**Kick-off: tsunami evacuation announcement drone**

A systems integrator equips coastal towns with warning systems. It needs a multirotor drone that flies a stored route along the beach and broadcasts a siren and spoken messages, so that no crew has to go out after a tsunami alert. The drone waits on an automatic port and charges through its landing gear. We expect to build 50 a year.

**Flight.** 15 minutes fully loaded, on 22.2 V, at 1,300 W in hover. The payload rating is 2.75 kg, broadcast equipment included, at 3 g. Take-off mass is at most 9.8 kg. For gusts, full thrust must be at least 1.8 times the take-off weight.

**Sound.** 75 dB at 100 m on the loudspeaker's axis.

**Port.** The turning propellers must stay inside a 1.3 m circle, and the shelter takes 600 mm of height. Two charging strips, one pole each, lie 570 mm apart between centres and are 550 mm long. They give up to 8 A at 25.2 V. Centring bars push inwards on the drone's contacts. Bare contacts must be dead in flight. Touchdown is at up to 1 m/s, taken as 450 N on each side.

**Site.** Salt air and driving rain: IP54. Commands come over the town's private LTE network, with a second radio link as backup. The integrator fits other broadcast equipment for other towns, so the payload must come off with hand tools and without opening the sealed body. A motor must be exchangeable on site too.

**Our shop.** We build small series. There will be no moulds for this job, and we have no composite lay-up.

## Design

## What the beach and the port ask for

At 9.8 kg the drone weighs 96 N, so each of six rotors would lift 16 N in hover. The other load cases are 81 N on the payload face (2.75 kg at 3 g) and 450 N on each side at touchdown. A pitched landing can put one side's load on a single contact, so I check that too.

## Choosing the layout

| Question | Chosen | Alternative | Why it loses |
|---|---|---|---|
| Rotors | six, 381 mm | eight, 381 mm | with 15 mm between tips they span 1,416 mm; the port allows 1,300 |
| | | four, 467 mm | they fit, at 1,149 mm, but one dead motor leaves no level flight |
| Body | one sealed hull with arm roots | plates that clamp the arms | needs a separate rainproof box as well |
| Packs | outside, above the legs | under the dome | 57 mm packs above the electronics need a taller body, and each exchange opens the seal |
| Legs | one a side | two a side | two more tubes alone add 0.22 kg |
| Horn | folded | straight | with the mouth in the same place, the 0.52 kg driver hangs about 235 mm behind the centre |

With one of six rotors dead, the opposite one can idle. The other four then lift about 24 N each, of 34 N available. This takes 0.29 x 24 / 16 = 0.44 N m, above the motor's continuous 0.35 N m; its supplier must say for how long. Holding a heading in that state is still to be tested.

The rotors stand 396 mm from the centre, which gives 1,173 mm over the tips. Propellers of 330 mm would raise the rotors' hover power from 1,265 W to about 1,460 W.

## Direct drive, and arms tuned around it

| Each rotor | Needs | Motor gives |
|---|---|---|
| Hover, 16 N at 5,200 rpm | 0.29 N m | 0.35 N m continuous |
| Full thrust, 34 N at 7,600 rpm | 0.63 N m | 0.70 N m peak |

At 0.024 N m per ampere, full thrust takes 26 A of the motor's 30 A, and the controller is rated at 40 A. No reducer is needed. The motor's two ball bearings carry the thrust; their life is to be confirmed with its supplier.

Each arm is a 36 x 0.8 mm tube. On a side arm, thrust acts 231 mm beyond the root: 34 x 231 / 762 mm³ = 10 MPa, or about 30 MPa beside a rivet hole, against a fatigue strength of about 97 MPa. The tube's strength is no issue, but vibration is, because the rotors turn at 87 to 127 Hz. I estimate the whole arm at 60 to 66 Hz and the 5 mm motor seat at 145 Hz, one on each side of that band. Both are to be tested.

## One hull that takes the landing

The hull is sintered in one piece with 1.8 mm walls. Its 160 mm belly opening and 145 x 209 mm hatch let the powder out and the electronics in. The arms are bonded and riveted into its roots, with 0.2 mm for glue on each side. Two cross beams and the belly plate tie the legs together. Pylons carry the packs' weight straight down to the leg pads.

The gaskets are 3 mm foam in 2 mm gaps, set by solid stops. Rain that enters an arm at its tip is kept out of the body by a web and grommet in the root, and leaves through a drain.

## Landing on four charging contacts

Each leg is a 25 x 1.5 mm tube, leaning 25°. Without help from friction, 450 N bends it at the socket's mouth: 450 x 149 / 614 mm³ = 109 MPa, plus 4 MPa of compression, against a yield of 276 MPa. With a 1 mm wall (435 mm³), the full 450 N on one contact would take the leg to its yield; with 1.5 mm it comes to about 276 x 435 / 614 = 196 MPa.

The skid is a 22 x 1.5 mm tube. A full 450 N on one contact acts 202 mm from the nearer rivet-nut hole: 450 x 202 / 350 mm³ = 260 MPa, only 6 % under yield and without the hole's notch effect, so the skid isn't shown to hold. A 1 mm wall (331 mm³) would reach 275 MPa even without the hole.

The tees between legs and skids are aluminium. Nylon ones would reach their 42 MPa at an estimated 240 N on one end of a skid, well before the skid does. At the full 450 N the same shape bears 42 x 450 / 240 = 79 MPa, which aluminium stands easily.

Plated brass sleeves, 26 mm across, are the lowest and widest parts of the skids, so strips and centring bars meet them first. An ideal diode in each leg box keeps them dead off the port, apart from a small sensing current that must still be switched off in flight, and a fuse guards the circuit.

## A loudspeaker under the belly

The horn's path is about 285 mm. It opens from 4.5 to 150 cm², so its cut-off is ln(33) / 0.285 x 343 / 4π, or about 335 Hz, low enough for speech. But the mouth, as large as a circle 0.43 m round, weakens sound below about 343 / 0.43 = 800 Hz, so speech has to be measured there. The horn hangs on four rubber mounts and clears the port's deck by about 82 mm.

## Materials and processes at 50 a year

| Pieces | Material | Process and what it asks |
|---|---|---|
| Hull, dome, end covers | PA12 | sintered, painted; ways out for powder |
| Cradles, payload case, leg boxes, horn | PA12 | sintered; any threads are inserts or thread-forming screws |
| Arms, legs, skids | 6061-T6 tube | sawn, drilled in jigs |
| Arm tips | 6061-T6 | turned, then milled |
| Leg sockets, tees | 6061-T6 | milled |
| Motor seats | 6061-T6, 5 mm | laser-cut, drilled, tapped |
| Belly, hanger and frame plates, horn cheeks | 5052-H32, 2 mm | laser-cut; cheeks bent once |
| Contact sleeves | brass | turned, nickel-plated |
| Lamp pods; skid plugs | PC; ABS | turned |
| Electronics deck | phenolic laminate | routed |
| Gaskets and pads | foam | laser-cut |

Motors, propellers, packs, speed controllers, computer, cameras, radios, modem, aerials and horn driver are bought.

## Cables

The packs meet on a power board above the six speed controllers, which the belly plate cools. Three AWG16 phase wires and two lamp wires run inside each arm. There is no main fuse beyond the packs' own protection, because a blown one would drop the aircraft. The autopilot's supply and satellite leads have six-way and eight-way plugs, so they cannot be swapped.

## Building and servicing it

Arms and tips are bonded in a level jig. The wired belly plate follows, then motors, electronics deck, payload, legs and covers, with the propellers last.

In service, four M4 screws release the payload, once the two LTE aerials below the front pair are unscrewed and the modem's USB lead, below a rear one, is unplugged. Its inline plugs draw out of their foam collars as it comes down, and the other outside leads unplug. A motor comes out with its seat after its lamp is removed, the tip's silicone is cut and four screws are undone; its plug is inside the arm.

## Check against the brief

- **15 minutes:** to be flown. At 9.6 kg it takes about 322 of 400 Wh.
- **1,300 W at 22.2 V:** not shown, as the sum is only 1 % under the limit on an estimated current. It must be measured in hover, and mass saved if it is over. With the full payload, at 9.6 kg, the rotors take 1,265 x (9.6 / 9.8)^1.5 = 1,227 W and the electronics about 60 W, together about 1,290 W. At 9.8 kg the rotors would take 57 A x 22.2 V = 1,265 W, and the sum would be about 2 % too high.
- **Payload 2.75 kg at 3 g:** to be proof-loaded; 20 N on average on each of four standoffs. The broadcast and charging gear is put at 2.4 kg, so little is left for extras.
- **9.8 kg:** not shown until weighed. The pieces and wiring come to about 9.23 kg, 2.4 kg of it estimated; with 0.35 kg of extras to fill the payload rating, that makes 9.58 kg. That is 0.2 kg under this limit, but hover reaches 1,300 W already at 9.8 x (1,240 / 1,265)^(2/3) = 9.67 kg. So only about 0.09 kg is left, which must also cover the cures below. Packs of 12 Ah instead of 9 would add 2 x 1.635 / 4 = 0.82 kg and miss the limit.
- **Thrust 1.8 times weight:** 204 / 96 N = 2.1 by calculation, even at 9.8 kg; to be tested.
- **75 dB at 100 m:** to be tested. The driver's rating gives 108 + 15 - 40 = 83 dB.
- **1.3 m circle, 600 mm height:** met, 1,173 and 526 mm.
- **Strips:** met, skids 570 mm apart and 480 mm long. Charging at 8 A is to be tested. Dead contacts are missed until the leg boxes can switch off the sensing current.
- **Touchdown:** to be drop-tested. I estimate up to 35 MPa in the nylon hull, of 42 MPa.
- **IP54, salt air, stored route, LTE and backup link:** to be tested, with salt spray on the brass contacts and aluminium skids. The packs and their XT90 plugs have no rain seal specified yet, and need one.
- **Payload and motor exchange:** met by the layout. But the modem, backup radio and charging input come off with the payload: other equipment must include them, or they must move to the airframe.
- **50 a year without moulds or lay-up:** met.

Weak spots that must be cured before release:

- The hull's leg pads, and the skids with their rivet nuts, have still to be worked out for the full 450 N on one end of a skid. Until then, both must be inspected after a hard pitched landing.
- The packs and their plugs need rain seals, and the leg boxes need switches that cut the sensing current in flight.
- Nothing but the packs' own protection guards against pairing a full pack with a flat one. They must be fitted and charged as a matched pair. The power board must get a switch that joins them only at matching voltages, holds the motors off until it has, and stays closed in flight; its heat has to be worked out.

The model doesn't have these seals and switches yet.

design.py (build123d, millimetres) builds the pieces and their assembly, and ends with product, the parts list, where each made piece names the folder of its shop programs. Part 1 of 3:

FILE: design.py
"""Tsunami evacuation announcement drone: a hexacopter with a horn loudspeaker and charging skids. The nose points to -y."""

from functools import cache
from math import atan, cos, degrees, hypot, pi, radians, sin, tan

from build123d import *


# ---- Airframe. Heights on the body count from the underside of the belly plate.
BELLY_Z = 350
SHEET = 2
ROTOR_R = 396
ARM_ANGLES = [240, 300, 0, 60, 120, 180]  # rotors 1 to 6; odd ones turn anticlockwise
ARM_Z, ARM_D, ARM_WALL, ARM_START, ARM_L = 39, 36, 0.8, 105, 230
RIVET_HOLE, ROOT_RIVET_R, ROOT_RIVET_SEAT, TIP_RIVET = 3.3, 157, 19.6, 10  # rivets clock and lock both ends of each arm
ARM_DRAIN_D, ARM_DRAIN = 5, 25  # under the arm, so far from its outer end: rain that enters at the tip runs out again
GLUE = 0.2  # a side
CLEAR = {2: 2.4, 3: 3.4, 4: 4.5, 6: 6.6}
INSERT_D, INSERT_L = {3: 4, 4: 5.6}, {3: 5, 4: 8}  # holes for heat-set inserts
PILOT = 2.3  # for 2.9 thread-forming screws

# ---- Body: y, half width, bottom, top, height of the widest line, fullness above and below it. Nose and tail keep 10 from the blade tips.
BODY_ROWS = [
    (-202, 65, 18, 98, 42, 2.1, 4),
    (-180, 80, 11, 120, 58, 2.1, 4),
    (-150, 94, 7, 140, 79, 2.2, 4),
    (-100, 101, 5, 160, 96, 2.1, 4.5),
    (-50, 104, 4, 172, 104, 2, 5),
    (0, 104, 4, 176, 106, 2, 5),
    (50, 104, 4, 172, 104, 2, 5),
    (100, 101, 5, 159, 96, 2.1, 4.5),
    (150, 92, 7, 137, 77, 2.2, 4),  # tail
    (180, 75, 11, 109, 55, 2.1, 4),
    (202, 55, 18, 84, 42, 2.1, 4),
]
WALL, SKIN, RIB, SEAM = 1.8, 1.5, 2.5, 0.5  # hull; covers and bulkheads; frames; gaps
SIDE_ROOT = [(85, 30, 24), (125, 23, 21.5), (165, 19.5, 19.5)]  # radius from the centre, half width, half height
CORNER_ROOT = [(110, 36, 27), (150, 32, 26), (178, 25, 22.5), (205, 19.5, 19.5)]
RING_R, RING_TOP, ROOT_BORE, SIDE_FRAME_X, SIDE_FRAME_Y = 100, 42, 30, 88, (-23, 23)
ROOT_WEB_R = 97  # a web with a grommet shuts each arm off from the dry room
BEAM_W, BEAM_LOW, BEAM_TOP, KNEE = 8, 55, 65, [(78, 10), (48, 58), (62, 65), (89, 98), (89, 10)]  # two beams tie the legs together
BELLY_R, BELLY_OPEN_R, BELLY_SCREW_R, BELLY_RING_TOP, BELLY_BOSS_TOP = 94, 80, 87, 7, 11
BELLY_GASKET_W, GASKET_ROOM = 3.5, 2
DOME_Y, RIM_Z, DOME_Z = 120, 128, 130
HATCH = (145, 209, 15)  # opening under the dome
GASKET_W, GASKET_T = 3.5, 3
CORNER_GUSSETS = (-88, 88)
DOME_SIDE_GUSSETS, DOME_END_GUSSETS = (-68, -13, 13, 68, *CORNER_GUSSETS), (-58, -29, 29, 58)  # they hold the dome's flange down on the gasket between the screws
RIM_GUSSETS, RIM_GUSSET = (0, *SIDE_FRAME_Y, *CORNER_GUSSETS), (35, 22)  # places, reach and drop; these hold the hull's rim up against it
DOME_END_SCREWS, DOME_END_SEAT = [(0, -113), (0, 113)], 150
DOME_SIDE_SCREWS, DOME_SIDE_SEAT = [(x, y) for x in (-81, 81) for y in (-45, 45)], 141
DOME_HOLE = 3.8  # takes up the scatter of two sintered pieces over the dome's length
COVER_Y, CHIN_Y, SILL_Z = 150, 189, 68
BROW_Z, BROW_W, BROW_DEPTH = 106, 6, 3  # the channel over the nose cover's brow
BROW_SCREWS, CHIN_SCREW, COVER_GRIP = [(-54, 116), (54, 116)], (0, 14), 5
PAD_X, PAD_Y, PAD_Z, PAD_T = 102, 113, 82, 8  # flats for the battery sockets and the buzzer
FLOOR_PADS, FLOOR_PAD_Z, PANEL_HOLE = [(24, 126), (-24, 126)], 4.5, 12.4  # the safety switch, reached from below the rotors, and a gland
BAY_Y, BAY_BOSSES, BAY_TOP = 166, [(x, y) for x in (-31, 31) for y in (-9, 9)], 20  # camera bays
SIGHT_HOLE, BAY_GROMMET = (42, 22), (0, 70)  # the bays are open below: they drain, and no pane blinds the thermal camera

# ---- Arm tip, motor seat and lamp. Heights count from the arm's axis.
TIP_L, TIP_BLOCK, TIP_UNDERCUT = 25, 16, [(13, -18.5), (26, -2)]
SPIGOT_D, SPIGOT_BORE, SPIGOT_L = 34.1, 32, 20
SEAT_Z, SEAT_T, SEAT_D, TONGUE_W, SEAT_PLAY = 4, 5, 56, 31, 0.2  # the seat rings above the rotors' 87 to 127 Hz, and the whole arm on its root, at 60 Hz, below them
SEAT_WINDOW_R, SEAT_WINDOW_W, SEAT_WINDOWS = 21.5, 6, [(-95, 80), (15, 80)]  # start and arc
TONGUE_L = ROTOR_R - ARM_START - ARM_L - TIP_L + TIP_BLOCK
TIP_SCREWS, TIP_SCREW_SEAT, TIP_COUNTERBORE = [(x, y) for x in (13.5, 21) for y in (-9, 9)], -3.5, 6
PHASE_Z, LAMP_WIRE_Z, WIRE_WAYS, WIRE_WAY_R = 12.5, 0, [(13.5, 6, 16), (8, -4, 7)], 3  # ways: width, bottom, top
POD_D, POD_H, POD_WALL, POD_FLOOR, POD_NOTCH = 36, 31.6, 1.6, 2.4, (6, 8)
LAMP_POSTS, LAMP_PADS, LAMP_DROP, POD_DROP, LAMP_D = [(0, -12), (0, 12)], (-10, 0), 10, 18, 32
POD_HOLES = LAMP_POSTS + [(0, 0)]  # two screws and a drain
BOARD_T = 1.6

# ---- Motor, a bought unit. Heights count from the top of the seat
MOTOR_PCD, PROP_SCREWS = 25, [(-6, 0), (6, 0)]
BASE_D, BASE_T, BASE_TUBE_D, BASE_H, VENT_D, VENT_R = 37, 5, 13, 23, 6, 13.3
SHAFT_D, SHAFT_FOOT, SHAFT_TOP = 4, 1, 35
STATOR_D, STACK_Z, STACK_H, SLOTS, AIR_GAP = 46, 9, 10, 24, 0.4
BELL_Z, BELL_CEILING, BELL_RIM, BELL_TOP = 8, 23.5, 25.5, 28.5
BELL_FOOT_D, BELL_D, BELL_HUB_D, BELL_SLOT = 53, 58, 20, (17, 8, 18)  # slot: radius, width, arc
PROP_D, PROP_PITCH, PROP_HUB_T = 381, 127, 5
BLADE_ROWS = [(9, 13, 4, 0), (20, 16, 3.6, 9), (35, 24, 3.2, 19), (60, 34, 3, None), (90, 34, 2.6, None), (125, 28, 2.1, None), (160, 20, 1.6, None), (180, 13, 1.2, None), (PROP_D / 2, 6, 0.8, None)]  # radius, chord, thickness, angle near the root
LEAD_R = 28

# ---- Batteries
PACK, PACK_X, PACK_R = (64, 190, 57), 142, 4
CRADLE_Z, CRADLE_T, CRADLE_BAY, CRADLE_LIP, CRADLE_BACK, CRADLE_BACK_X = 73, 3, 195, 12, (64, 67), 105
CRADLE_SIDE_SCREWS = [(-23, 42), (23, 42)]
FOAM_T, SIDE_PAD, SIDE_PAD_Z, STRAP_Y, STRAP_W, STRAP_T = 2, (62, 52), 38, 50, 22, 1.5
XT90, XT90_PITCH, XT90_FLANGE, XT90_SCREW, XT90_PLUG_L, XT90_BACK = (10, 21), 11, 3, 16.5, 32, 21

# ---- Legs. "Up the leg" counts from the skid's axis.
SKID_X, SKID_D, SKID_WALL, SKID_L = 285, 22, 1.5, 464  # the wall bears a touchdown on one end of the skid
SKID_PLUG_D, SKID_PLUG_HEAD, SKID_PLUG_L, SKID_PLUG_BORE, SKID_PLUG_END = 24, 8, 12, 14, 2.5  # spigot and bore
SKID_DRAINS, DRAIN_D = (-204, 204), 3
SLEEVE_D, SLEEVE_LAND, SLEEVE_TAIL_D, SLEEVE_L = 26, 8, 23.6, 15  # the charging contacts are the feet, and the skid's widest part
LEG_LEAN, LEG_D, LEG_WALL, LEG_L, LEG_BOLT = 25, 25, 1.5, 364, (22, 10)  # bolt holes from the foot and from the top
LEG_PAD_Z, LEG_PAD_ROWS = 14, (106, 132)
LEG_PAD_SCREWS, NUT_BAR_X = [(x, y) for x in LEG_PAD_ROWS for y in SIDE_FRAME_Y], sum(LEG_PAD_ROWS) / 2
NUT_BAR, NUT_BAR_Z = (38, 8, 6), 19
SOCKET_IN, SOCKET_OUT, SOCKET_W, SOCKET_FLANGE_W, SOCKET_FLANGE_T = 22, 15.5, 31, 58, 5
SOCKET_L, SOCKET_FLOOR, SOCKET_BORE, SOCKET_PINCH, SLIT, SLIT_L = 34, 8, 25.05, (-17.5, -27), 1.5, 18
SOCKET_WINDOW = 20  # in the floor
TEE_D, TEE_TOP, TEE_L, TEE_W, TEE_SCREW_Y, TEE_SEAT = 31, 56, 68, 24, 26, 17.5
SADDLE_D, SADDLE_END_D = 38, 30  # deepest under the socket, where a touchdown on one end of the skid bends it most
RIVET_NUT_D, RIVET_NUT_HEAD, WASHER_T = 6, 0.8, 0.8
BOX_UP, BOX_X, BOX_W, BOX_H, BOX_WALL, BOX_BOARD_X, BOX_WIRE_X = 99, 48, 42, 60, 2, 29, 41
COLLAR_D, COLLAR_EAR, HEAD_EAR, THREAD_EAR, BOX_PINCH = 29, 16.5, 6, 11, (-22, 22)
BOX_LID_SCREWS = [(-16.5, -25.5), (16.5, 25.5)]
ISOLATOR, ISOLATOR_HOLES, ISOLATOR_PAD = (30, 38), [(10.5, 14), (-10.5, -14)], (9, -11)
WHIP_UP, WHIP_LEAN, WHIP_REACH, WHIP_ARM = 149, 8, 50, (-3, 7)
SKID_Z = SLEEVE_D / 2
LEG_TOP = (BELLY_Z + LEG_PAD_Z - SKID_Z) / cos(radians(LEG_LEAN))
LEG_FOOT = LEG_TOP - SOCKET_FLOOR - LEG_L
SOCKET_X = SKID_X - LEG_TOP * sin(radians(LEG_LEAN))

# ---- Electronics in the body
ESC_R, ESC, ESC_SCREWS, ESC_SUPPLY_R, ESC_PHASE_R = 55, (40, 22, 10), [(-12, 0), (12, 0)], 41, 69
POWER_R, POWER_LIFT, POWER_NOTCH = 56, 25, 18
POWER_HOLES = [(x, y) for x in (-22.5, 22.5) for y in (-22.5, 22.5)]
POWER_PORTS = {"J1": (-9, -22.5), "J2": (9, -22.5), "J3": (0, 30), "J4": (-41, -23), "J5": (41, -23), "J6": (-41, 23)}
ARM_PORTS = {1: (46, 0), 2: (46, 11), 3: (46, -11)}  # toward each arm: controller supply J1n, lamp J2n, controller signal J3n
BATTERY_PITCH, WIRE_PITCH = 14, 6
DECK, DECK_Z, DECK_POST_D = (128, 176, 30), 70, 5
DECK_POSTS, DECK_SEATS = [(0, 74), (0, -74)], [(x, y) for x in (-57, 57) for y in SIDE_FRAME_Y]
DECK_SIDE_SLOT, DECK_FRONT_SLOT = 47, -42
GROMMETS, GROMMET_D = [(0, -44), (0, 44)], 16
WHISKER_GROMMETS, SMALL_GROMMET_D, BREATHER = [(-63, -21), (63, -21)], 6, (64, 21)
PILOT_BOARD, PILOT_HOLES, PILOT_BASE_H, PILOT_LID_H = (70, 50), [(x, y) for x in (-31, 31) for y in (-21, 21)], 5, 6.4
PILOT_PORTS = {  # x, y, turn, pins
    "J1": (-30, -7, 90, 6),  # supply and battery readings
    "J2": (30, -7, 270, 7),  # six motor signals
    "J3": (-16, 20, 0, 8),  # satellite receiver and compass; eight ways, so that its lead and the supply's cannot change places
    "J4": (-15, -20, 180, 3),  # backup receiver
    "J5": (0, -20, 180, 4),  # telemetry radio
    "J6": (30, 8, 270, 4),  # computer and second supply
    "J7": (-30, 8, 90, 4),  # rangefinder
    "J8": (17, 20, 0, 4),  # safety switch
    "J9": (2, 20, 0, 3),  # buzzer
}
STATUS_LAMP = (21, -17)
SMALL_DAMPER, DAMPER = 10, 15  # on gel the autopilot rings at 36 Hz and the survey camera at 27, well under the rotors' 87
COMPUTER_Y, COMPUTER_LIFT, COMPUTER_HOLES, COMPUTER_PORT_H = 58, 10, [(x, y) for x in (-31, 31) for y in (-18, 18)], 7
COMPUTER_PORTS = {"supply": (-30, 0), "pilot": (30, -6), "survey": (30, 6), "landing": (18, 19), "audio": (0, 19), "modem": (-18, 19)}
GNSS_Y, GNSS_POSTS, GNSS_SCREWS, GROUND_PLANE_D, GROUND_PLANE_T, GNSS_D = -62, [(-28, 0), (28, 0)], [(0, -14), (0, 14)], 68, 1, 44
RECEIVER, RECEIVER_Y = (36, 14, 8), -63
SENSOR_X, SENSOR, SENSOR_SCREWS, SURVEY_H = 10, (19, 26, 14), [(0, -10), (0, 10)], 18

# ---- Payload
PAYLOAD_FACE, HANGER_EAR = [(x, y) for x in (-44, 44) for y in (-75, 75)], 15  # four M4 on 88 x 150, screwed from outside
HANGER_GAP, HANGER_POST_D, CASE, CASE_R, CASE_PAD, CASE_PANEL = 10, 7.2, (176, 122, 52), 5, 4, (76, 42, 0.8)
CASE_SCREWS, CASE_GRIP = [(x, y) for x in (-82, 82) for y in (-28, 28)] + [(-22, -55), (22, 55)], 6
CASE_RIM, CASE_LOBE, CASE_STOP_D = 4, 12, 6  # seat of the gasket
TRUNK_D, TRUNK_BORE, TRUNK_T = 36, 22, 15  # foam collars round the payload's plugs
CASE_GLANDS, CHARGE_INLET, CASE_VENT = [(28, 18), (2, 18)], (56, 12), (-52, 22)
GLAND_H, GLAND_CABLE, CHARGE_FLANGE, CHARGE_PLUG_L = 21, 4.2, 3, 34
AMP, AMP_AT, AMP_LIFT, AMP_HOLES = (66, 80), (-28, -14), 8, [(x, y) for x in (-28, 28) for y in (-35, 35)]
AMP_PORTS = {"J1": (8, -40), "J2": (-24, 20), "J3": (-12, -40), "J4": (33, -2), "J5": (33, -22)}  # supply, audio, charge, horn, modem
RADIO, RADIO_X, RADIO_LIFT, RADIO_FEET, RADIO_FOOT_H = (52, 64, 22), 44, 24, [(-14, 37), (18, 37)], 4
RADIO_Y = (RADIO[1] - CASE[1]) / 2 + SKIN
RADIO_JACKS, RADIO_JACK_Z, BLADE_LEAN = (-14, 14), 9, 48
FRAME, FRAME_POSTS, FRAME_POST_D, FRAME_POST_L = (182, 114, 6), [(x, y) for x in (-80, 80) for y in (-44, 44)], 7, 36
MODEM, MODEM_Y, MODEM_SCREWS = (118, 100, 23), -5, [(x, y) for x in (-52, 52) for y in (-40, 40)]
MODEM_JACK_X, MODEM_JACK_Z, PADDLE_LEAN = 43, 9, 27
MODEM_PORTS, MODEM_PORT_Z, MODEM_PORT_L = {"usb": -46, "supply": 10}, 12, 3  # M8 sockets
SMA_D, SMA_PITCH, SMA_L, SMA_GRIP = 6.35, 0.706, 11, 5  # SMA socket, 1/4-36 UNS
DAMPER_X, DAMPER_Y = 80, 26
CHEEK_X, CHEEK_FLANGE, CHEEK_H, CHEEK_TOP_W, CHEEK_FOOT_W, CHEEK_SHOULDER, BEND_R = 93, 22, 94, 104, 56, 24, 2
CHEEK_WINDOW, CHEEK_WINDOW_Z, KEY_HOLE = (58, 46, 10), -39, 6
HORN_Z, HORN_BOLTS = -177, [(-19, -23), (19, -23)]
HORN_MOUTH, HORN_TILT, HORN_WALL = (0, -59, -46), 18, 2
FLARE_ROWS = [(0, -47, 47, 192, 150), (22, -37, 25, 167, 142), (44, -31, 7, 150, 138), (68, -29, -5, 140, 136)]  # depth, floor, roof, width at floor and at roof
FOLD_Y, FOLD_W, FOLD_H, NECK_H = (-34, 34), (30, 52, 100), 16, 19  # front and rear turn; widths at the driver and at each turn
VANE_X, DRIVER_Y, DRIVER_SCREWS, DRIVER_FLANGE, THROAT_D = 24, 18, [(x, y) for x in (-28, 28) for y in (-28, 28)], 4, 24
VANE_NOSE = 2  # thickness of each vane's inner edge
DRIVER_Z = FOLD_H + HORN_WALL
HOOD_ROWS = [(10, 122, -72, 58), (26, 108, -63, 57), (48, 97, -57, 56), (71, 92, -55, 55)]  # height, width, front, back
HOOD_SCREWS = [(-30, 5), (30, 5)]
HANGER_Z = -HANGER_GAP - SHEET
CASE_Z = HANGER_Z - CASE[2]
FRAME_Z = CASE_Z - FRAME_POST_L - SHEET
CHEEK_Z = FRAME_Z - DAMPER

CUT = Mode.SUBTRACT
LEANING = Plane.XY.rotated((0, -LEG_LEAN, 0))  # z runs up the right leg


# ---- Features that many pieces share

def polar(radius, count, start=0):
    return [(radius * cos(radians(start + 360 * k / count)), radius * sin(radians(start + 360 * k / count))) for k in range(count)]


def bosses(points, d, low, high, plane=Plane.XY, mode=Mode.ADD):
    with BuildSketch(plane.offset(low)) as sketch:
        with Locations(*points):
            Circle(d / 2)
    extrude(sketch.sketch, high - low, dir=plane.z_dir, mode=mode)


def holes(points, d, low, high, plane=Plane.XY):
    bosses(points, d, low, high, plane, CUT)


def disc(d, low, high, plane=Plane.XY, mode=Mode.ADD):
    bosses([(0, 0)], d, low, high, plane, mode)


def slab(width, depth, low, high, at=((0, 0),), r=0, plane=Plane.XY, mode=Mode.ADD):
    with BuildSketch(plane.offset(low)) as sketch:
        with Locations(*at):
            RectangleRounded(width, depth, r) if r else Rectangle(width, depth)
    extrude(sketch.sketch, high - low, dir=plane.z_dir, mode=mode)


def prism(corners, low, high, plane=Plane.XY, r=0, mode=Mode.ADD):
    with BuildSketch(plane.offset(low)) as sketch:
        Polygon(*corners, align=None)
        if r:
            fillet(sketch.vertices(), r)
    extrude(sketch.sketch, high - low, dir=plane.z_dir, mode=mode)


def turned(profile, plane=Plane.XY, mode=Mode.ADD):
    """Revolves (diameter, height) corners about the plane's z."""
    with BuildSketch(Plane(plane.origin, plane.x_dir, -plane.y_dir)) as sketch:
        Polygon(*[(d / 2, z) for d, z in profile], align=None)
    revolve(sketch.sketch, Axis(plane.origin, plane.z_dir), mode=mode)


def socket_bore(d, floor, mouth, plane=Plane.XY, lead=0.5, mode=CUT):
    """A bore with a lead-in at its mouth."""
    inward = lead if floor > mouth else -lead
    turned([(0, floor), (d, floor), (d, mouth + inward), (d + 2 * lead, mouth), (0, mouth)], plane, mode)


def insert_holes(points, thread, face, way, plane=Plane.XY, mode=CUT):
    bosses(points, INSERT_D[thread], face, face + way * (INSERT_L[thread] + 1.5), plane, mode)


def facing(angle, z=0):
    """An upright plane through the centre whose normal points out at that angle; its y is up."""
    return Plane((0, 0, z), (-sin(radians(angle)), cos(radians(angle)), 0), (cos(radians(angle)), sin(radians(angle)), 0))


def tube(d, wall, length):
    disc(d, 0, length)
    disc(d - 2 * wall, 0, length, mode=CUT)


RIGHT, TAIL, LEFT, NOSE = (facing(angle) for angle in (0, 90, 180, 270))


# ---- Body

def body_section(y, half, bottom, top, widest, above, below):
    points = []
    for k in range(32):
        across, up = sin(k * pi / 16), -cos(k * pi / 16)
        height, power = (top - widest, above) if up > 0 else (widest - bottom, below)
        reach = (abs(across) ** power + abs(up) ** power) ** (-1 / power)
        points.append(Vector(half * across * reach, y, widest + height * up * reach))
    return Wire([Edge.make_spline(points, periodic=True, parameters=list(range(33)))])


@cache
def body(inset=0):
    """The body's outer form, or the form that lies so far inside it."""
    sections, last = [], len(BODY_ROWS) - 1
    for k, (y, half, bottom, top, *rest) in enumerate(BODY_ROWS):
        before, after = BODY_ROWS[max(k - 1, 0)], BODY_ROWS[min(k + 1, last)]
        side, floor, roof = (inset * hypot(1, (after[i] - before[i]) / (after[0] - before[0])) for i in (1, 2, 3))
        sections.append(body_section(y + inset * ((k == 0) - (k == last)), half - side, bottom + floor, top - roof, *rest))
    return Solid.make_loft(sections)


def cover_zone(end, gap=0):
    with BuildPart() as zone:
        slab(300, 200, COVER_Y, 260, [(0, SILL_Z + gap + 100)], plane=end)
        slab(300, 400, CHIN_Y, 260, plane=end)
    return zone.part


def hull_room():
    with BuildPart() as room:
        add(body(WALL))
        for arm, rows in ROOTS:
            disc(ARM_D + 2 * (GLUE + WALL), ROOT_WEB_R, rows[-1][0], arm, CUT)
        slab(300, 2 * (DOME_Y + RIB), RIM_Z - RIB, 200, mode=CUT)
        for end in (NOSE, TAIL):
            slab(300, 400, COVER_Y - SKIN, COVER_Y, plane=end, mode=CUT)  # bulkheads close the dry room
        slab(40, RIB, 0, RIM_Z, [(way * (SIDE_FRAME_X + 20), y) for way in (-1, 1) for y in SIDE_FRAME_Y], mode=CUT)  # frames behind the side arms and legs
        reach, drop = RIM_GUSSET
        for y in RIM_GUSSETS:
            for way in (-1, 1):
                prism([(way * (HATCH[0] / 2 + x), RIM_Z - RIB - z) for x, z in ((0, 0), (reach, 0), (reach, drop))], y - SKIN / 2, y + SKIN / 2, Plane.XZ, mode=CUT)
        with BuildSketch():  # ring frame and keels under the corner arms
            Circle(RING_R + 2 * RIB)
            Circle(RING_R + RIB, mode=CUT)
            Rectangle(130, 300, mode=Mode.INTERSECT)
            for angle in (60, 120, 240, 300):
                with PolarLocations(RING_R + 35, 1, angle):
                    Rectangle(62, RIB)
        extrude(amount=RING_TOP, mode=CUT)
    return room.part


ROOTS = [(facing(angle, ARM_Z), CORNER_ROOT if angle % 180 else SIDE_ROOT) for angle in ARM_ANGLES]
SIDES, ENDS = ((RIGHT, 1), (LEFT, -1)), ((NOSE, -1), (TAIL, 1))
DOME_SCREWS = DOME_END_SCREWS + DOME_SIDE_SCREWS
BELLY_SCREWS, ROOT_RIVETS = polar(BELLY_SCREW_R, 12, 15), polar(ROOT_RIVET_R, 6)
BAY_SEATS = [(x, way * BAY_Y + y) for way in (-1, 1) for x, y in BAY_BOSSES]
LEG_SEATS = [(way * x, way * y) for way in (1, -1) for x, y in LEG_PAD_SCREWS]
CRADLE_SEATS = [(way * x, way * y) for way in (1, -1) for x, y in LEG_PAD_SCREWS[2:]]
CRADLE_BACK_SEATS = [(y, CRADLE_Z + z) for y, z in CRADLE_SIDE_SCREWS]


def hull_fairings():
    """Arm roots, the belly's plinth, and the pylons that carry the batteries straight down to the legs."""
    with BuildPart() as fairings:
        disc(2 * BELLY_R, SHEET, ARM_Z - 3)
        for side, way in SIDES:
            slab(52, SOCKET_FLANGE_W, LEG_PAD_Z, LEG_PAD_Z + 4, [(way * 114, 0)], 6)
            slab(54, SOCKET_FLANGE_W, CRADLE_Z - 3, CRADLE_Z, [(way * 121, 0)], 6)
            slab(44, RIB, LEG_PAD_Z, CRADLE_Z, [(way * 110, y) for y in SIDE_FRAME_Y])
            slab(52, 17, LEG_PAD_Z, NUT_BAR_Z + NUT_BAR[2] + 3, [(way * 114, y) for y in (-21.5, 21.5)], 1.5)  # housings of the nut bars
            prism([(way * 86, 3), (way * 96.5, LEG_PAD_Z), (way * 86, LEG_PAD_Z)], -SOCKET_FLANGE_W / 2, SOCKET_FLANGE_W / 2, Plane.XZ)  # fills the corner to the plinth
            bosses(CRADLE_BACK_SEATS, 12, 95, CRADLE_BACK_X, side)
        bosses(LEG_SEATS, 10, LEG_PAD_Z, ARM_Z)
        bosses(CRADLE_SEATS, 10, ARM_Z, CRADLE_Z)
        for arm, rows in ROOTS:
            for radius, wide, high in rows:
                with BuildSketch(arm.offset(radius)):
                    Ellipse(wide, high)
            loft()
    return fairings.part


def hull_bosses():
    with BuildPart() as inside:
        turned([(2 * BELLY_OPEN_R - 2, SHEET), (2 * BELLY_R - 1, SHEET), (2 * BELLY_R - 1, BELLY_RING_TOP), (2 * BELLY_OPEN_R - 2, BELLY_RING_TOP)])
        bosses([(x, y) for x, y in ROOT_RIVETS if abs(y) > 1], 13, ARM_Z - 24, ARM_Z - 16)
        bosses(BELLY_SCREWS, 10, SHEET, BELLY_BOSS_TOP)
        bosses(FLOOR_PADS, 26, FLOOR_PAD_Z, FLOOR_PAD_Z + 4)
        bosses(DOME_SCREWS, 9, RIM_Z - 7, DOME_Z)  # these stops set the gasket's squeeze
        for x, y in BAY_SEATS:
            bosses([(x, y)], 9, 9 if abs(y) < BAY_Y else 11.3, BAY_TOP)
        for end, way in ENDS:
            bosses(BROW_SCREWS, 9, COVER_Y - 9, COVER_Y, end)
            bosses([CHIN_SCREW], 11, CHIN_Y - 8.5, CHIN_Y, end)
            bosses([BAY_GROMMET], GROMMET_D + 10, COVER_Y - SHEET, COVER_Y - 1, end)
        for side, way in SIDES:
            bosses(CRADLE_BACK_SEATS, 9, CRADLE_BACK_X - 9, CRADLE_BACK_X, side)
            slab(20, 44, PAD_X - PAD_T, PAD_X, [(-way * PAD_Y, PAD_Z)], 5, side)
        bosses([(-PAD_Y, PAD_Z)], 20, PAD_X - PAD_T, PAD_X, LEFT)
    return inside.part


def hull_openings():
    with BuildPart() as openings:
        disc(2 * BELLY_OPEN_R, 0, 25)
        disc(2 * (BELLY_OPEN_R + BELLY_GASKET_W) + 0.4, 0, SHEET + GASKET_ROOM)
        slab(*HATCH[:2], RIM_Z - 5, RIM_Z + 1, r=HATCH[2])
        for arm, rows in ROOTS:
            socket_bore(ARM_D + 2 * GLUE, ARM_START, rows[-1][0], arm, 0.4, Mode.ADD)
            disc(ROOT_BORE, RING_R - 10, ROOT_WEB_R, arm)
            disc(GROMMET_D, ROOT_WEB_R, ROOT_WEB_R + SHEET, arm)
            disc(ROOT_BORE, ROOT_WEB_R + SHEET, ARM_START, arm)
        for points, thread, face, way in ((BELLY_SCREWS, 3, SHEET, 1), (DOME_SCREWS, 3, DOME_Z, -1), (BAY_SEATS, 3, BAY_TOP, -1), (CRADLE_SEATS, 3, CRADLE_Z, -1)):
            insert_holes(points, thread, face, way, mode=Mode.ADD)
        bosses(LEG_SEATS, CLEAR[4], LEG_PAD_Z, NUT_BAR_Z + NUT_BAR[2] + 1)
        bosses(FLOOR_PADS, PANEL_HOLE, 0, FLOOR_PAD_Z + 6)
        bosses(FLOOR_PADS, 22, FLOOR_PAD_Z + SHEET, FLOOR_PAD_Z + 6)
        for end, way in ENDS:
            bosses([BAY_GROMMET], GROMMET_D, COVER_Y - SHEET - 1, COVER_Y + 1, end)
            slab(*SIGHT_HOLE, 0, BAY_TOP, [(0, way * BAY_Y)], 4)
            insert_holes(BROW_SCREWS, 3, COVER_Y, -1, end, Mode.ADD)
            insert_holes([CHIN_SCREW], 3, CHIN_Y, -1, end, Mode.ADD)
        for side, way in SIDES:
            insert_holes(CRADLE_BACK_SEATS, 3, CRADLE_BACK_X, -1, side, Mode.ADD)
            slab(XT90[0] + 3, XT90[1] + 3, PAD_X - PAD_T, PAD_X, [(-way * PAD_Y, PAD_Z)], 1, side)  # XT90 panel socket
            insert_holes([(-way * PAD_Y, PAD_Z + z) for z in (-XT90_SCREW, XT90_SCREW)], 3, PAD_X, -1, side, Mode.ADD)
            slab(NUT_BAR[1] + 0.5, NUT_BAR[2] + 0.4, NUT_BAR_X - NUT_BAR[0] / 2 - 0.2, NUT_BAR_X + NUT_BAR[0], [(y, NUT_BAR_Z + NUT_BAR[2] / 2 + 0.2) for y in SIDE_FRAME_Y], plane=side)
        bosses([(-PAD_Y, PAD_Z)], PANEL_HOLE, PAD_X - PAD_T, PAD_X, LEFT)  # buzzer
    return openings.part


def hull_beams():
    """On landing the beams are pressed and the belly plate is pulled; the knees lead each leg's moment into both."""
    with BuildPart() as beams:
        slab(2 * KNEE[2][0], BEAM_W, BEAM_LOW, BEAM_TOP, [(0, y) for y in SIDE_FRAME_Y], 2)
        for y in SIDE_FRAME_Y:
            for way in (-1, 1):
                prism([(way * x, z) for x, z in KNEE], y - RIB / 2, y + RIB / 2, Plane.XZ)
        bosses(DECK_SEATS, BEAM_W + 1, BEAM_LOW, DECK_Z)
        insert_holes(DECK_SEATS, 3, DECK_Z, -1)
    return beams.part


def make_hull():
    with BuildPart() as hull:
        add(body())
        slab(300, 2 * DOME_Y, RIM_Z, 200, mode=CUT)
        add([cover_zone(NOSE), cover_zone(TAIL)], mode=CUT)
        add(hull_fairings())
        add(hull_room(), mode=CUT)
        add(hull_bosses())
        add(hull_openings(), mode=CUT)
        add(hull_beams())
        holes(ROOT_RIVETS, 9, 0, ARM_Z - ROOT_RIVET_SEAT)
        holes(ROOT_RIVETS, RIVET_HOLE + 0.4, 0, ARM_Z)
    return hull.part


def dome_room():
    with BuildPart() as room:
        add(body(SKIN))
        slab(300, 2 * (DOME_Y - SEAM - SKIN), DOME_Z + SKIN, 200, mode=Mode.INTERSECT)
        holes(DOME_SCREWS, 11, DOME_Z, 200)
        for walls, width, gussets in ((SIDES, HATCH[0], DOME_SIDE_GUSSETS), (ENDS, HATCH[1], DOME_END_GUSSETS)):
            for wall, _ in walls:
                slab(SKIN, 100, width / 2, DOME_Y, [(along, DOME_Z) for along in gussets], plane=wall, mode=CUT)
    return room.part


def make_dome():
    with BuildPart() as dome:
        add(body())
        slab(300, 2 * (DOME_Y - SEAM), DOME_Z, 200, mode=Mode.INTERSECT)
        add(dome_room(), mode=CUT)
        slab(*HATCH[:2], DOME_Z, DOME_Z + SKIN, r=HATCH[2], mode=CUT)
        for points, seat in ((DOME_END_SCREWS, DOME_END_SEAT), (DOME_SIDE_SCREWS, DOME_SIDE_SEAT)):
            holes(points, DOME_HOLE, DOME_Z, seat)
            holes(points, 7, seat, 200)
    return dome.part


def cover_room(end):
    with BuildPart() as room:
        add(body(SKIN))
        slab(300, 200, COVER_Y - 1, COVER_Y + SKIN, [(0, SILL_Z + 137)], plane=end, mode=CUT)  # flange along the brow
        holes(BROW_SCREWS, 11, COVER_Y - 1, 260, end)
        if end is NOSE:
            add(brow_channel(SKIN), mode=CUT)
    return room.part


def end_cover(end):
    with BuildPart() as cover:
        add(body())
        fillet(cover.faces().filter_by(GeomType.PLANE).edges(), 4)
        add(cover_zone(end, SEAM), mode=Mode.INTERSECT)
        add(cover_room(end), mode=CUT)
        if end is NOSE:
            add(brow_channel(), mode=CUT)
        bosses([CHIN_SCREW], 11, CHIN_Y, CHIN_Y + 11, end)
        for points, face in ((BROW_SCREWS, COVER_Y), ([CHIN_SCREW], CHIN_Y)):
            holes(points, CLEAR[3], face, face + COVER_GRIP, end)
            holes(points, 7, face + COVER_GRIP, 260, end)
    return cover.part


def brow_channel(wall=0):
    with BuildPart() as channel:
        slab(300, 100, COVER_Y, COVER_Y + BROW_W + wall, [(0, BROW_Z - wall + 50)], plane=NOSE)
        add(body(BROW_DEPTH + wall), mode=CUT)
    return channel.part


def make_nose_cover():
    return end_cover(NOSE)


def make_tail_cover():
    return end_cover(TAIL)


def make_dome_gasket():
    with BuildPart() as gasket:
        slab(HATCH[0] + 2 * GASKET_W, HATCH[1] + 2 * GASKET_W, 0, GASKET_T, r=HATCH[2] + GASKET_W)
        slab(*HATCH[:2], 0, GASKET_T, r=HATCH[2], mode=CUT)
    return gasket.part


def make_belly_gasket():
    with BuildPart() as gasket:
        tube(2 * (BELLY_OPEN_R + BELLY_GASKET_W), BELLY_GASKET_W, GASKET_T)
    return gasket.part


def make_belly_plate():
    """Closes the hull, carries the payload and spreads the speed controllers' heat."""
    with BuildPart() as plate:
        disc(2 * BELLY_R, 0, SHEET)
        controllers = [point for x, _ in ESC_SCREWS for point in polar(ESC_R + x, 6)]
        holes(BELLY_SCREWS + controllers + POWER_HOLES + DECK_POSTS, CLEAR[3], 0, SHEET)
        holes(PAYLOAD_FACE, HANGER_POST_D, 0, SHEET)  # M4 clinch standoffs
        holes([BREATHER], 8, 0, SHEET)  # lets the barometer read the air outside
        holes(GROMMETS, GROMMET_D, 0, SHEET)
        holes(WHISKER_GROMMETS, SMALL_GROMMET_D, 0, SHEET)
    return plate.part


# ---- Arms and lamps

def make_arm():
    with BuildPart() as arm:
        tube(ARM_D, ARM_WALL, ARM_L)
        holes([(0, ROOT_RIVET_R - ARM_START)], RIVET_HOLE, 0, ARM_D, Plane.YZ)
        holes([(0, ARM_L - TIP_RIVET)], RIVET_HOLE, -ARM_D, ARM_D, Plane.XZ)
        holes([(0, ARM_L - ARM_DRAIN)], ARM_DRAIN_D, 0, ARM_D, Plane.YZ)
    return arm.part


def make_arm_tip():
    """A cup with a solid end, on whose slot's floor four screws clamp the motor seat."""
    floor, (heel, toe) = TIP_L - TIP_BLOCK, TIP_UNDERCUT
    with BuildPart() as tip:
        turned([(0, floor), (SPIGOT_BORE, floor), (SPIGOT_BORE, -SPIGOT_L), (SPIGOT_D - 1, -SPIGOT_L), (SPIGOT_D, 0.5 - SPIGOT_L), (SPIGOT_D, 0), (ARM_D, 0), (ARM_D, TIP_L - 1), (ARM_D - 2, TIP_L), (0, TIP_L)], Plane.YZ)
        prism([heel, (toe[0], heel[1]), toe], -ARM_D, ARM_D, Plane.XZ, mode=CUT)
        slab(2 * ARM_D, SEAT_T + SEAT_PLAY, floor - 0.5, TIP_L, [(0, SEAT_Z + (SEAT_T + SEAT_PLAY) / 2)], plane=Plane.YZ, mode=CUT)
        for width, low, high in WIRE_WAYS:  # the motor's MR30 and the lamp's PH plug pass
            slab(width, high - low, floor - 0.5, TIP_L, [(0, (low + high) / 2)], WIRE_WAY_R, Plane.YZ, CUT)
        holes(TIP_SCREWS, CLEAR[3], TIP_SCREW_SEAT, SEAT_Z)
        holes(TIP_SCREWS, TIP_COUNTERBORE, -ARM_D, TIP_SCREW_SEAT)
        holes([(-TIP_RIVET, 0)], RIVET_HOLE, -ARM_D, ARM_D, Plane.XZ)
    return tip.part


SEAT_TAPS = [(ARM_START + ARM_L + x - ROTOR_R, y) for x, y in TIP_SCREWS]
MOTOR_SCREWS = polar(MOTOR_PCD / 2, 4, 45)


def make_motor_seat():
    with BuildPart() as seat:
        with BuildSketch() as outline:
            Circle(SEAT_D / 2)
            Rectangle(TONGUE_L, TONGUE_W, align=(Align.MAX, Align.CENTER))
            fillet(outline.vertices().group_by(Axis.X)[1], 8)
            fillet(outline.vertices().group_by(Axis.X)[0], 2)
            for start, arc in SEAT_WINDOWS:
                SlotArc(Edge.make_circle(SEAT_WINDOW_R, start_angle=start, end_angle=start + arc), SEAT_WINDOW_W, mode=CUT)
        extrude(amount=SEAT_T)
        disc(14, 0, SEAT_T, mode=CUT)
        holes(MOTOR_SCREWS, CLEAR[3], 0, SEAT_T)
        holes(SEAT_TAPS + LAMP_POSTS, 3, 0, SEAT_T)
    return seat.part


def make_lamp_pod():
    bore = POD_D - 2 * POD_WALL
    with BuildPart() as pod:
        turned([(0, 0), (POD_D - 1, 0), (POD_D, 0.5), (POD_D, POD_H), (bore, POD_H), (bore, POD_FLOOR), (0, POD_FLOOR)])
        holes(POD_HOLES, CLEAR[3], 0, POD_FLOOR)
        slab(8, POD_NOTCH[0], POD_H - POD_NOTCH[1], POD_H, [(-POD_D / 2, 0)], mode=CUT)
    return pod.part


def make_lamp_board():
    with BuildPart() as board:
        disc(LAMP_D, 0, BOARD_T)
        holes(LAMP_POSTS, 3.2, 0, BOARD_T)
    return board.part


# ---- Motor and propeller

def make_motor_base():
    with BuildPart() as base:
        turned([(SHAFT_D + 0.1, 0), (BASE_D, 0), (BASE_D, BASE_T), (BASE_TUBE_D, BASE_T), (BASE_TUBE_D, BASE_H), (SHAFT_D + 0.1, BASE_H)])
        holes(MOTOR_SCREWS, 3, 0, BASE_T)  # four M3 on a 25 circle
        holes(polar(VENT_R, 4), VENT_D, 0, BASE_T)
    return base.part


def make_stator_winding():
    with BuildPart() as stator:
        disc(STATOR_D, STACK_Z, STACK_Z + STACK_H)
        turned([(26, STACK_Z - 2), (STATOR_D - 3, STACK_Z - 2), (STATOR_D - 3, STACK_Z + STACK_H + 2), (26, STACK_Z + STACK_H + 2)])  # coils
        with BuildSketch(Plane.XY.offset(STACK_Z - 2)):
            Circle(BASE_TUBE_D / 2)
            with PolarLocations(STATOR_D / 2, SLOTS):
                Rectangle(21, 0.8)
        extrude(amount=STACK_H + 4, mode=CUT)
        prism([(-18.8, 2), (-18.8, 7.5), (-21, 7.5), (-23, 5), (-LEAD_R, 5), (-LEAD_R, 2)], -4.6, 4.6, Plane.XZ)  # sleeve over the leads
    return stator.part


def make_motor_bell():
    radius, width, arc = BELL_SLOT
    with BuildPart() as bell:
        turned([(0, BELL_Z), (BELL_FOOT_D, BELL_Z), (BELL_D, BELL_RIM - 3), (BELL_D, BELL_RIM), (BELL_HUB_D, BELL_TOP), (0, BELL_TOP)])
        disc(STATOR_D + 2 * AIR_GAP, BELL_Z, BELL_CEILING, mode=CUT)
        disc(SHAFT_D + 2, BASE_H + 0.05, BELL_CEILING)
        turned([(0, SHAFT_FOOT), (SHAFT_D, SHAFT_FOOT), (SHAFT_D, SHAFT_TOP - 0.3), (SHAFT_D - 0.6, SHAFT_TOP), (0, SHAFT_TOP)])
        holes(PROP_SCREWS, 3, BELL_CEILING, BELL_TOP)  # propeller face: 4 pilot, two M3 at 12
        with BuildSketch(Plane.XY.offset(BELL_CEILING)):
            with PolarLocations(radius, 6, 30):
                SlotCenterToCenter(radius * radians(arc), width, rotation=90)
        extrude(amount=BELL_TOP - BELL_CEILING, mode=CUT)
    return bell.part


def propeller(hand):
    """Two twisted blades; hand 1 lifts when it turns anticlockwise."""
    with BuildPart() as prop:
        for side in (0, 180):
            for radius, chord, thick, root_angle in BLADE_ROWS:
                angle = degrees(atan(PROP_PITCH / (2 * pi * radius))) if root_angle is None else root_angle
                foil = [(-0.55, 0.06), (-0.2, 0.42), (0.15, 0.55), (0.38, 0.33), (0.45, 0), (0.38, -0.3), (0.15, -0.45), (-0.2, -0.3), (-0.55, -0.1)]
                points = [Vector(hand * u * chord, v * thick).rotate(Axis.Z, hand * angle) for u, v in foil[::hand]]
                with BuildSketch(facing(side, PROP_HUB_T / 2).offset(radius)):
                    with BuildLine():
                        Spline(*points)
                        Line(points[-1], points[0])
                    make_face()
            loft()
        disc(24, 0, PROP_HUB_T)
        disc(SHAFT_D + 0.05, 0, PROP_HUB_T, mode=CUT)
        holes(PROP_SCREWS, 3.2, 0, PROP_HUB_T)
    return prop.part


def make_propeller_plate():
    with BuildPart() as plate:
        disc(21, 0, SHEET)
        disc(SHAFT_D + 0.3, 0, SHEET, mode=CUT)
        holes(PROP_SCREWS, CLEAR[3], 0, SHEET)
    return plate.part


# ---- Batteries

CRADLE_FLOOR_SCREWS = [(x - PACK_X, y) for x, y in LEG_PAD_SCREWS[2:]]


def countersinks(points, face, plane=Plane.XY):
    """For ISO 10642 M3, through a cradle wall."""
    for point in points:
        turned([(0, -CRADLE_T), (CLEAR[3], -CRADLE_T), (CLEAR[3], -1.66), (6.72, 0), (0, 0)], Plane(plane.from_local_coords((*point, face)), plane.x_dir, plane.z_dir), CUT)


def make_battery_cradle():
    back, front = CRADLE_BACK_X - PACK_X, PACK[0] / 2 + 1.5 + CRADLE_T
    middle = [((back + front) / 2, 0)]
    with BuildPart() as cradle:
        slab(front - back, CRADLE_BAY + 2 * RIB, 0, CRADLE_LIP, middle, 4)
        slab(front - back - 2 * CRADLE_T, CRADLE_BAY, CRADLE_T, CRADLE_LIP, middle, 1, mode=CUT)
        slab(*CRADLE_BACK, back, back + CRADLE_T, [(0, CRADLE_BACK[1] / 2)], 8, Plane.YZ)
        slab(26, 36, back, back + CRADLE_T, [(0, 34)], 6, Plane.YZ, CUT)
        slab(10, STRAP_W + 2, 0, CRADLE_LIP, [(way * (PACK[0] / 2 + 5), y) for way in (-1, 1) for y in (-STRAP_Y, STRAP_Y)], mode=CUT)
        slab(36, 24, 0, CRADLE_T, [(0, -78), (0, 78)], 6, mode=CUT)
        countersinks(CRADLE_FLOOR_SCREWS, CRADLE_T)
        countersinks(CRADLE_SIDE_SCREWS, back + CRADLE_T, Plane.YZ)
    return cradle.part


def make_battery_pad():
    with BuildPart() as pad:
        slab(PACK[0] - 6, PACK[1] - 4, 0, FOAM_T, r=4)
    return pad.part


def make_side_pad():
    with BuildPart() as pad:
        slab(*SIDE_PAD, 0, FOAM_T, r=6)
    return pad.part


def make_battery():
    with BuildPart() as pack:
        slab(*PACK[:2], 0, PACK[2])
        fillet(pack.edges(), PACK_R)
    return pack.part


def make_battery_strap():
    height = CRADLE_T + FOAM_T + PACK[2]
    with BuildPart() as strap:
        for grow, mode in ((STRAP_T, Mode.ADD), (0, CUT)):
            with BuildSketch(Plane.XZ) as loop:
                with Locations((0, height / 2)):
                    Rectangle(PACK[0] + 2 * grow, height + 2 * grow)
                fillet(loop.vertices().group_by(Axis.Y)[-1], PACK_R + grow)
            extrude(amount=STRAP_W / 2, both=True, mode=mode)
    return strap.part


def make_battery_socket():
    """XT90 panel socket; z points out of the hull."""
    with BuildPart() as socket:
        slab(16, 41, 0, XT90_FLANGE, r=4)
        slab(XT90[0] + 2.5, XT90[1] + 2.5, 5 - XT90_BACK, 0, r=1.5)
        bosses([(0, -XT90_PITCH / 2), (0, XT90_PITCH / 2)], 6, -XT90_BACK, 0)
        slab(XT90[0] - 1, XT90[1] - 1, XT90_FLANGE - 10, XT90_FLANGE, r=2, mode=CUT)
        holes([(0, -XT90_SCREW), (0, XT90_SCREW)], 3.2, 0, XT90_FLANGE)
    return socket.part


def make_battery_plug():
    with BuildPart() as plug:
        slab(XT90[0] - 1, XT90[1] - 1, -10, 0, r=2)
        slab(*XT90, 0, XT90_PLUG_L - 10, r=2.5)
        slab(XT90[0] - 1, XT90[1] - 2, 0, XT90_PLUG_L, r=3)
    return plug.part


# ---- Legs and skids

SOCKET_FACE = Plane.XY.rotated((0, LEG_LEAN, 0))  # the flange, seen from the leg
SOCKET_HOLES = [(x - SOCKET_X, y) for x, y in LEG_PAD_SCREWS]
SOCKET_BOLT = (0, -SOCKET_FLOOR - LEG_BOLT[1])


def make_leg_socket():
    """z runs up the leg, from where its axis meets the hull."""
    with BuildPart() as socket:
        slab(SOCKET_IN + SOCKET_OUT, SOCKET_FLANGE_W, -SOCKET_L, 15, [((SOCKET_OUT - SOCKET_IN) / 2, 0)], 3)
        slab(100, 100, 0, 40, plane=SOCKET_FACE, mode=CUT)
        slab(120, 20, -60, -SOCKET_FLANGE_T, [(0, way * (SOCKET_W / 2 + 10)) for way in (-1, 1)], plane=SOCKET_FACE, mode=CUT)
        socket_bore(SOCKET_BORE, -SOCKET_FLOOR, -SOCKET_L)
        disc(SOCKET_WINDOW, -SOCKET_FLOOR, SOCKET_FLOOR, mode=CUT)
        holes(SOCKET_HOLES, CLEAR[4], -SOCKET_FLANGE_T, 0, SOCKET_FACE)
        slab(SOCKET_IN, SLIT, -SOCKET_L, SLIT_L - SOCKET_L, [(-SOCKET_IN / 2, 0)], mode=CUT)
        holes([SOCKET_BOLT], 4.2, -SOCKET_W / 2, SOCKET_W / 2, Plane.XZ)
        holes([SOCKET_PINCH], CLEAR[4], 0, SOCKET_W / 2, Plane.XZ)
        holes([SOCKET_PINCH], 4, -SOCKET_W / 2, 0, Plane.XZ)
    return socket.part


NUT_BAR_TAPS = [(x - NUT_BAR_X, 0) for x in LEG_PAD_ROWS]


def make_nut_bar():
    """Slides into the hull above the leg socket, and spreads two screws' pull over the pad."""
    with BuildPart() as bar:
        slab(*NUT_BAR[:2], 0, NUT_BAR[2])
        holes(NUT_BAR_TAPS, 4, 0, NUT_BAR[2])
    return bar.part


def make_leg():
    with BuildPart() as leg:
        tube(LEG_D, LEG_WALL, LEG_L)
        holes([(0, LEG_BOLT[0]), (0, LEG_L - LEG_BOLT[1])], 4.2, -LEG_D, LEG_D, Plane.XZ)
    return leg.part


def up_leg(along, out=0):
    """x and z of a point so far up the right leg, and so far to its outer side."""
    point = LEANING.from_local_coords((out, 0, along))
    return point.X, point.Z


def make_skid_tee():
    """Narrower than the contacts, so that the port's centring bars bear on those."""
    screws, bolt = [(0, -TEE_SCREW_Y), (0, TEE_SCREW_Y)], [up_leg(LEG_FOOT + LEG_BOLT[0])]
    with BuildPart() as tee:
        turned([(0, -TEE_L / 2), (SADDLE_END_D, -TEE_L / 2), (SADDLE_D, -LEG_D / 2), (SADDLE_D, LEG_D / 2), (SADDLE_END_D, TEE_L / 2), (0, TEE_L / 2)], Plane.XZ)
        slab(TEE_W, TEE_L, -SKID_D, SKID_D, mode=Mode.INTERSECT)
        turned([(0, 0), (SKID_D, 0), (TEE_D, LEG_FOOT), (TEE_D, TEE_TOP - 1), (TEE_D - 2, TEE_TOP), (0, TEE_TOP)], LEANING)
        bosses(screws, 12, 0, TEE_SEAT)
        bosses(bolt, 11, -TEE_D / 2 - 0.5, TEE_D / 2 + 0.5, Plane.XZ)
        slab(60, 2 * TEE_L, -20, 4, mode=CUT)
        disc(SKID_D, -TEE_L, TEE_L, Plane.XZ, CUT)
        socket_bore(LEG_D + 0.3, LEG_FOOT, TEE_TOP, LEANING)
        holes(screws, CLEAR[4], 0, TEE_SEAT)
        holes(screws, 9.5, 0, SKID_D / 2 + RIVET_NUT_HEAD)
        holes(bolt, CLEAR[4], -TEE_D, TEE_D, Plane.XZ)
    return tee.part


SKID_NUTS = [-TEE_SCREW_Y, TEE_SCREW_Y]

def make_skid():
    with BuildPart() as skid:
        disc(SKID_D, -SKID_L / 2, SKID_L / 2, Plane.XZ)
        disc(SKID_D - 2 * SKID_WALL, -SKID_L / 2, SKID_L / 2, Plane.XZ, CUT)
        holes([(0, y) for y in SKID_NUTS], RIVET_NUT_D, 0, SKID_D)
        holes([(0, y) for y in SKID_DRAINS], DRAIN_D, -SKID_D, 0)
    return skid.part


SLEEVE_BORE = SKID_D + 2 * GLUE


def make_contact_sleeve():
    """Epoxy and the skid's anodising insulate it from the tube; its lead is soldered to the thin tail before it is bonded."""
    step = SLEEVE_L - SLEEVE_LAND
    with BuildPart() as sleeve:
        turned([(0, 0), (SLEEVE_TAIL_D, 0), (SLEEVE_TAIL_D, step), (SLEEVE_D, step + 1), (SLEEVE_D, SLEEVE_L - 0.5), (SLEEVE_D - 1, SLEEVE_L), (0, SLEEVE_L)])
        socket_bore(SLEEVE_BORE, SLEEVE_L, 0, lead=0.3)
    return sleeve.part


SKID_PLUG_FIT = SKID_D - 2 * SKID_WALL - 2 * GLUE


def make_skid_plug():
    with BuildPart() as plug:
        turned([(0, -SKID_PLUG_L), (SKID_PLUG_FIT - 2, -SKID_PLUG_L), (SKID_PLUG_FIT, 2 - SKID_PLUG_L), (SKID_PLUG_FIT, 0), (SKID_PLUG_D, 0), (SKID_PLUG_D, SKID_PLUG_HEAD), (0, SKID_PLUG_HEAD)])
        fillet(plug.edges().group_by(Axis.Z)[-1], 3)
        disc(SKID_PLUG_BORE, -SKID_PLUG_L, SKID_PLUG_HEAD - SKID_PLUG_END, mode=CUT)
    return plug.part


def pinch_collar(length, side, screws):
    """A slit collar round the leg, with ears for thread-forming screws on its inner (-1) or outer (1) side."""
    ears = [up_leg(along, side * COLLAR_EAR) for along in screws]
    disc(COLLAR_D, -length / 2, length / 2, LEANING)
    bosses(ears, 8, -THREAD_EAR, HEAD_EAR, Plane.XZ)
    disc(LEG_D + 0.2, -60, 60, LEANING, CUT)
    slab(22, SLIT, -length / 2, length / 2, [(side * 11, 0)], plane=LEANING, mode=CUT)
    holes(ears, 3.2, 0, HEAD_EAR, Plane.XZ)
    holes(ears, PILOT, -THREAD_EAR, 0, Plane.XZ)


def make_leg_box():
    top, lean = BOX_H / 2, tan(radians(LEG_LEAN))
    inner, beside_leg = top - BOX_WALL, 4
    with BuildPart() as box:
        prism([(top * lean, -top), (BOX_X, -top), (BOX_X, top), (-top * lean, top)], -BOX_W / 2, BOX_W / 2, Plane.XZ)
        prism([(beside_leg + inner * lean, -inner), (BOX_X, -inner), (BOX_X, inner), (beside_leg - inner * lean, inner)], BOX_WALL - BOX_W / 2, BOX_W / 2 - BOX_WALL, Plane.XZ, mode=CUT)
        for y, z in ISOLATOR_HOLES:
            bosses([(y, z)], 7, beside_leg / 2 - z * lean, BOX_BOARD_X, Plane.YZ)
        bosses(BOX_LID_SCREWS, 7, BOX_X - 10, BOX_X, Plane.YZ)
        pinch_collar(76, -1, BOX_PINCH)
        holes(ISOLATOR_HOLES, PILOT, BOX_BOARD_X - 9, BOX_BOARD_X, Plane.YZ)
        holes(BOX_LID_SCREWS, PILOT, BOX_X - 10, BOX_X, Plane.YZ)
        holes([(BOX_WIRE_X, ISOLATOR_PAD[0])], SMALL_GROMMET_D, -top, -inner)
        holes([(BOX_WIRE_X, -4)], 2, -top, -inner)  # drain
        holes([(BOX_WIRE_X, -ISOLATOR_PAD[0])], SMALL_GROMMET_D, inner, top)
    return box.part


def make_leg_box_lid():
    with BuildPart() as lid:
        slab(BOX_W, BOX_H, 0, BOX_WALL)
        chamfer(lid.edges().group_by(Axis.Z)[-1], 0.6)
        slab(1.5, 36, -1.5, 0, [(way * (BOX_W / 2 - BOX_WALL - 1.1), 0) for way in (-1, 1)])  # locating lips
        holes(BOX_LID_SCREWS, 3.2, 0, BOX_WALL)
    return lid.part


def plain_board(size, points):
    with BuildPart() as board:
        slab(*size, 0, BOARD_T, r=2)
        holes(points, 3.2, 0, BOARD_T)
    return board.part


def make_isolator_board():
    x, y = ISOLATOR_PAD
    with BuildPart() as board:
        add(plain_board(ISOLATOR, ISOLATOR_HOLES))
        holes([(x, y), (-x, -y)], 3, 0, BOARD_T)
    return board.part


def make_whip_bracket():
    arm = Plane.XY.rotated((0, -WHIP_LEAN, 0))
    with BuildPart() as bracket:
        slab(WHIP_REACH - 8, 9, *WHIP_ARM, [(-WHIP_REACH / 2 - 4, 0)], plane=arm)
        bosses([(-WHIP_REACH, 0)], 16, *WHIP_ARM, arm)
        holes([(-WHIP_REACH, 0)], CLEAR[6], *WHIP_ARM, arm)
        pinch_collar(22, 1, [2])
    return bracket.part


def make_whip_aerial():
    with BuildPart() as whip:
        turned([(0, -20), (5, -20), (5, -17), (6, -17), (6, 0), (12, 0), (12, 10), (9, 14), (3, 70), (0, 70)])
    return whip.part


# ---- Electronics in the body

def make_speed_controller():
    with BuildPart() as unit:
        slab(*ESC[:2], 0, 5.5, r=2)  # heat spreader
        slab(ESC[0] - 1, ESC[1] - 1, 5.5, 7.5, r=1)
        slab(5, 5, 7.5, 9, [(x, y) for x in (-3, 4) for y in (-6.5, 0, 6.5)])  # transistors
        slab(5, 19, 7.5, ESC[2], [(ESC_SUPPLY_R - ESC_R, 0), (ESC_PHASE_R - ESC_R, 0)])
        holes(ESC_SCREWS, 3, 0, 4.8)
    return unit.part


def make_power_board():
    with BuildPart() as board:
        with BuildSketch():
            Circle(POWER_R)
            with Locations((0, -POWER_R), (0, POWER_R)):  # ways for the payload's cables
                SlotOverall(40, POWER_NOTCH, rotation=90, mode=CUT)
        extrude(amount=BOARD_T)
        holes(POWER_HOLES, 3.2, 0, BOARD_T)
        holes([(x, y + way * BATTERY_PITCH / 2) for x, y in (POWER_PORTS["J1"], POWER_PORTS["J2"]) for way in (-1, 1)], 4.4, 0, BOARD_T)
        x, y = POWER_PORTS["J3"]
        holes([(x + way * WIRE_PITCH / 2, y) for way in (-1, 1)], 2.15, 0, BOARD_T)
    return board.part


POST_THREAD = 10


def tapped_post(d, length, thread):
    with BuildPart() as post:
        disc(d, 0, length)
        chamfer(post.edges().filter_by(GeomType.CIRCLE), 0.3)
        core = {3: 2.5, 4: 3.3}[thread]
        for face, way in ((0, 1), (length, -1)):
            disc(thread, face, face + way * POST_THREAD, mode=CUT)
            disc(core, face, face + way * (POST_THREAD + 2), mode=CUT)
    return post.part


def make_deck_post():
    return tapped_post(DECK_POST_D, DECK_Z - SHEET, 3)


def make_deck():
    with BuildPart() as deck:
        with BuildSketch():
            RectangleRounded(*DECK)
            with Locations((-DECK_SIDE_SLOT, 0), (DECK_SIDE_SLOT, 0)):
                SlotOverall(36, 12, rotation=90, mode=CUT)
            with Locations((0, DECK_FRONT_SLOT)):
                SlotOverall(48, 14, mode=CUT)
            with Locations((0, 0), (0, COMPUTER_Y - 8)):
                RectangleRounded(40, 28, 6, mode=CUT)
        extrude(amount=SHEET)
        holes(DECK_POSTS + DECK_SEATS + PILOT_HOLES + [(x, y + COMPUTER_Y) for x, y in COMPUTER_HOLES] + [(x, GNSS_Y) for x, _ in GNSS_POSTS], CLEAR[3], 0, SHEET)
    return deck.part


def make_autopilot_board():
    return plain_board(PILOT_BOARD, PILOT_HOLES)


def make_autopilot_base():
    width, depth = PILOT_BOARD
    with BuildPart() as base:
        slab(width + 4, depth + 4, 0, PILOT_BASE_H + BOARD_T - 0.2, r=4)
        slab(width + 0.8, depth + 0.8, 1.6, PILOT_BASE_H + BOARD_T, r=2.4, mode=CUT)
        slab(9.5, 9.5, 0, PILOT_BASE_H, PILOT_HOLES, 2.5)
        holes(PILOT_HOLES, CLEAR[3], 0, PILOT_BASE_H)
    return base.part


def make_autopilot_lid():
    width, depth = PILOT_BOARD
    with BuildPart() as lid:
        slab(width + 4, depth + 4, 0, PILOT_LID_H, r=4)
        slab(width + 0.8, depth + 0.8, 0, PILOT_LID_H - 1.4, r=2.4, mode=CUT)
        slab(9.5, 9.5, 0, PILOT_LID_H, PILOT_HOLES, 2.5)
        holes(PILOT_HOLES, CLEAR[3], 0, PILOT_LID_H)
        holes([STATUS_LAMP], 4, 0, PILOT_LID_H)
        with BuildSketch(Plane.XY.offset(PILOT_LID_H)):
            for x, y, turn, pins in PILOT_PORTS.values():  # JST GH plugs
                with Locations(Location((x, y), turn)):
                    RectangleRounded(1.25 * pins + 5, 7.6, 1)
        extrude(amount=-1.4, mode=CUT)
    return lid.part


def make_computer():
    with BuildPart() as computer:
        slab(72, 46, 0, BOARD_T, r=3)
        slab(44, 32, BOARD_T, 7, [(0, -4)])
        slab(1.5, 32, 7, 15, [(x, -4) for x in range(-21, 22, 6)])  # heat sink
        for x, y in COMPUTER_PORTS.values():
            slab(*((6, 10) if abs(x) > abs(y) else (12, 5)), BOARD_T, COMPUTER_PORT_H, [(x, y)])
        holes(COMPUTER_HOLES, 3.2, 0, BOARD_T)
    return computer.part


def make_ground_plane():
    with BuildPart() as plate:
        disc(GROUND_PLANE_D, 0, GROUND_PLANE_T)
        holes(GNSS_POSTS + GNSS_SCREWS, CLEAR[3], 0, GROUND_PLANE_T)
    return plate.part
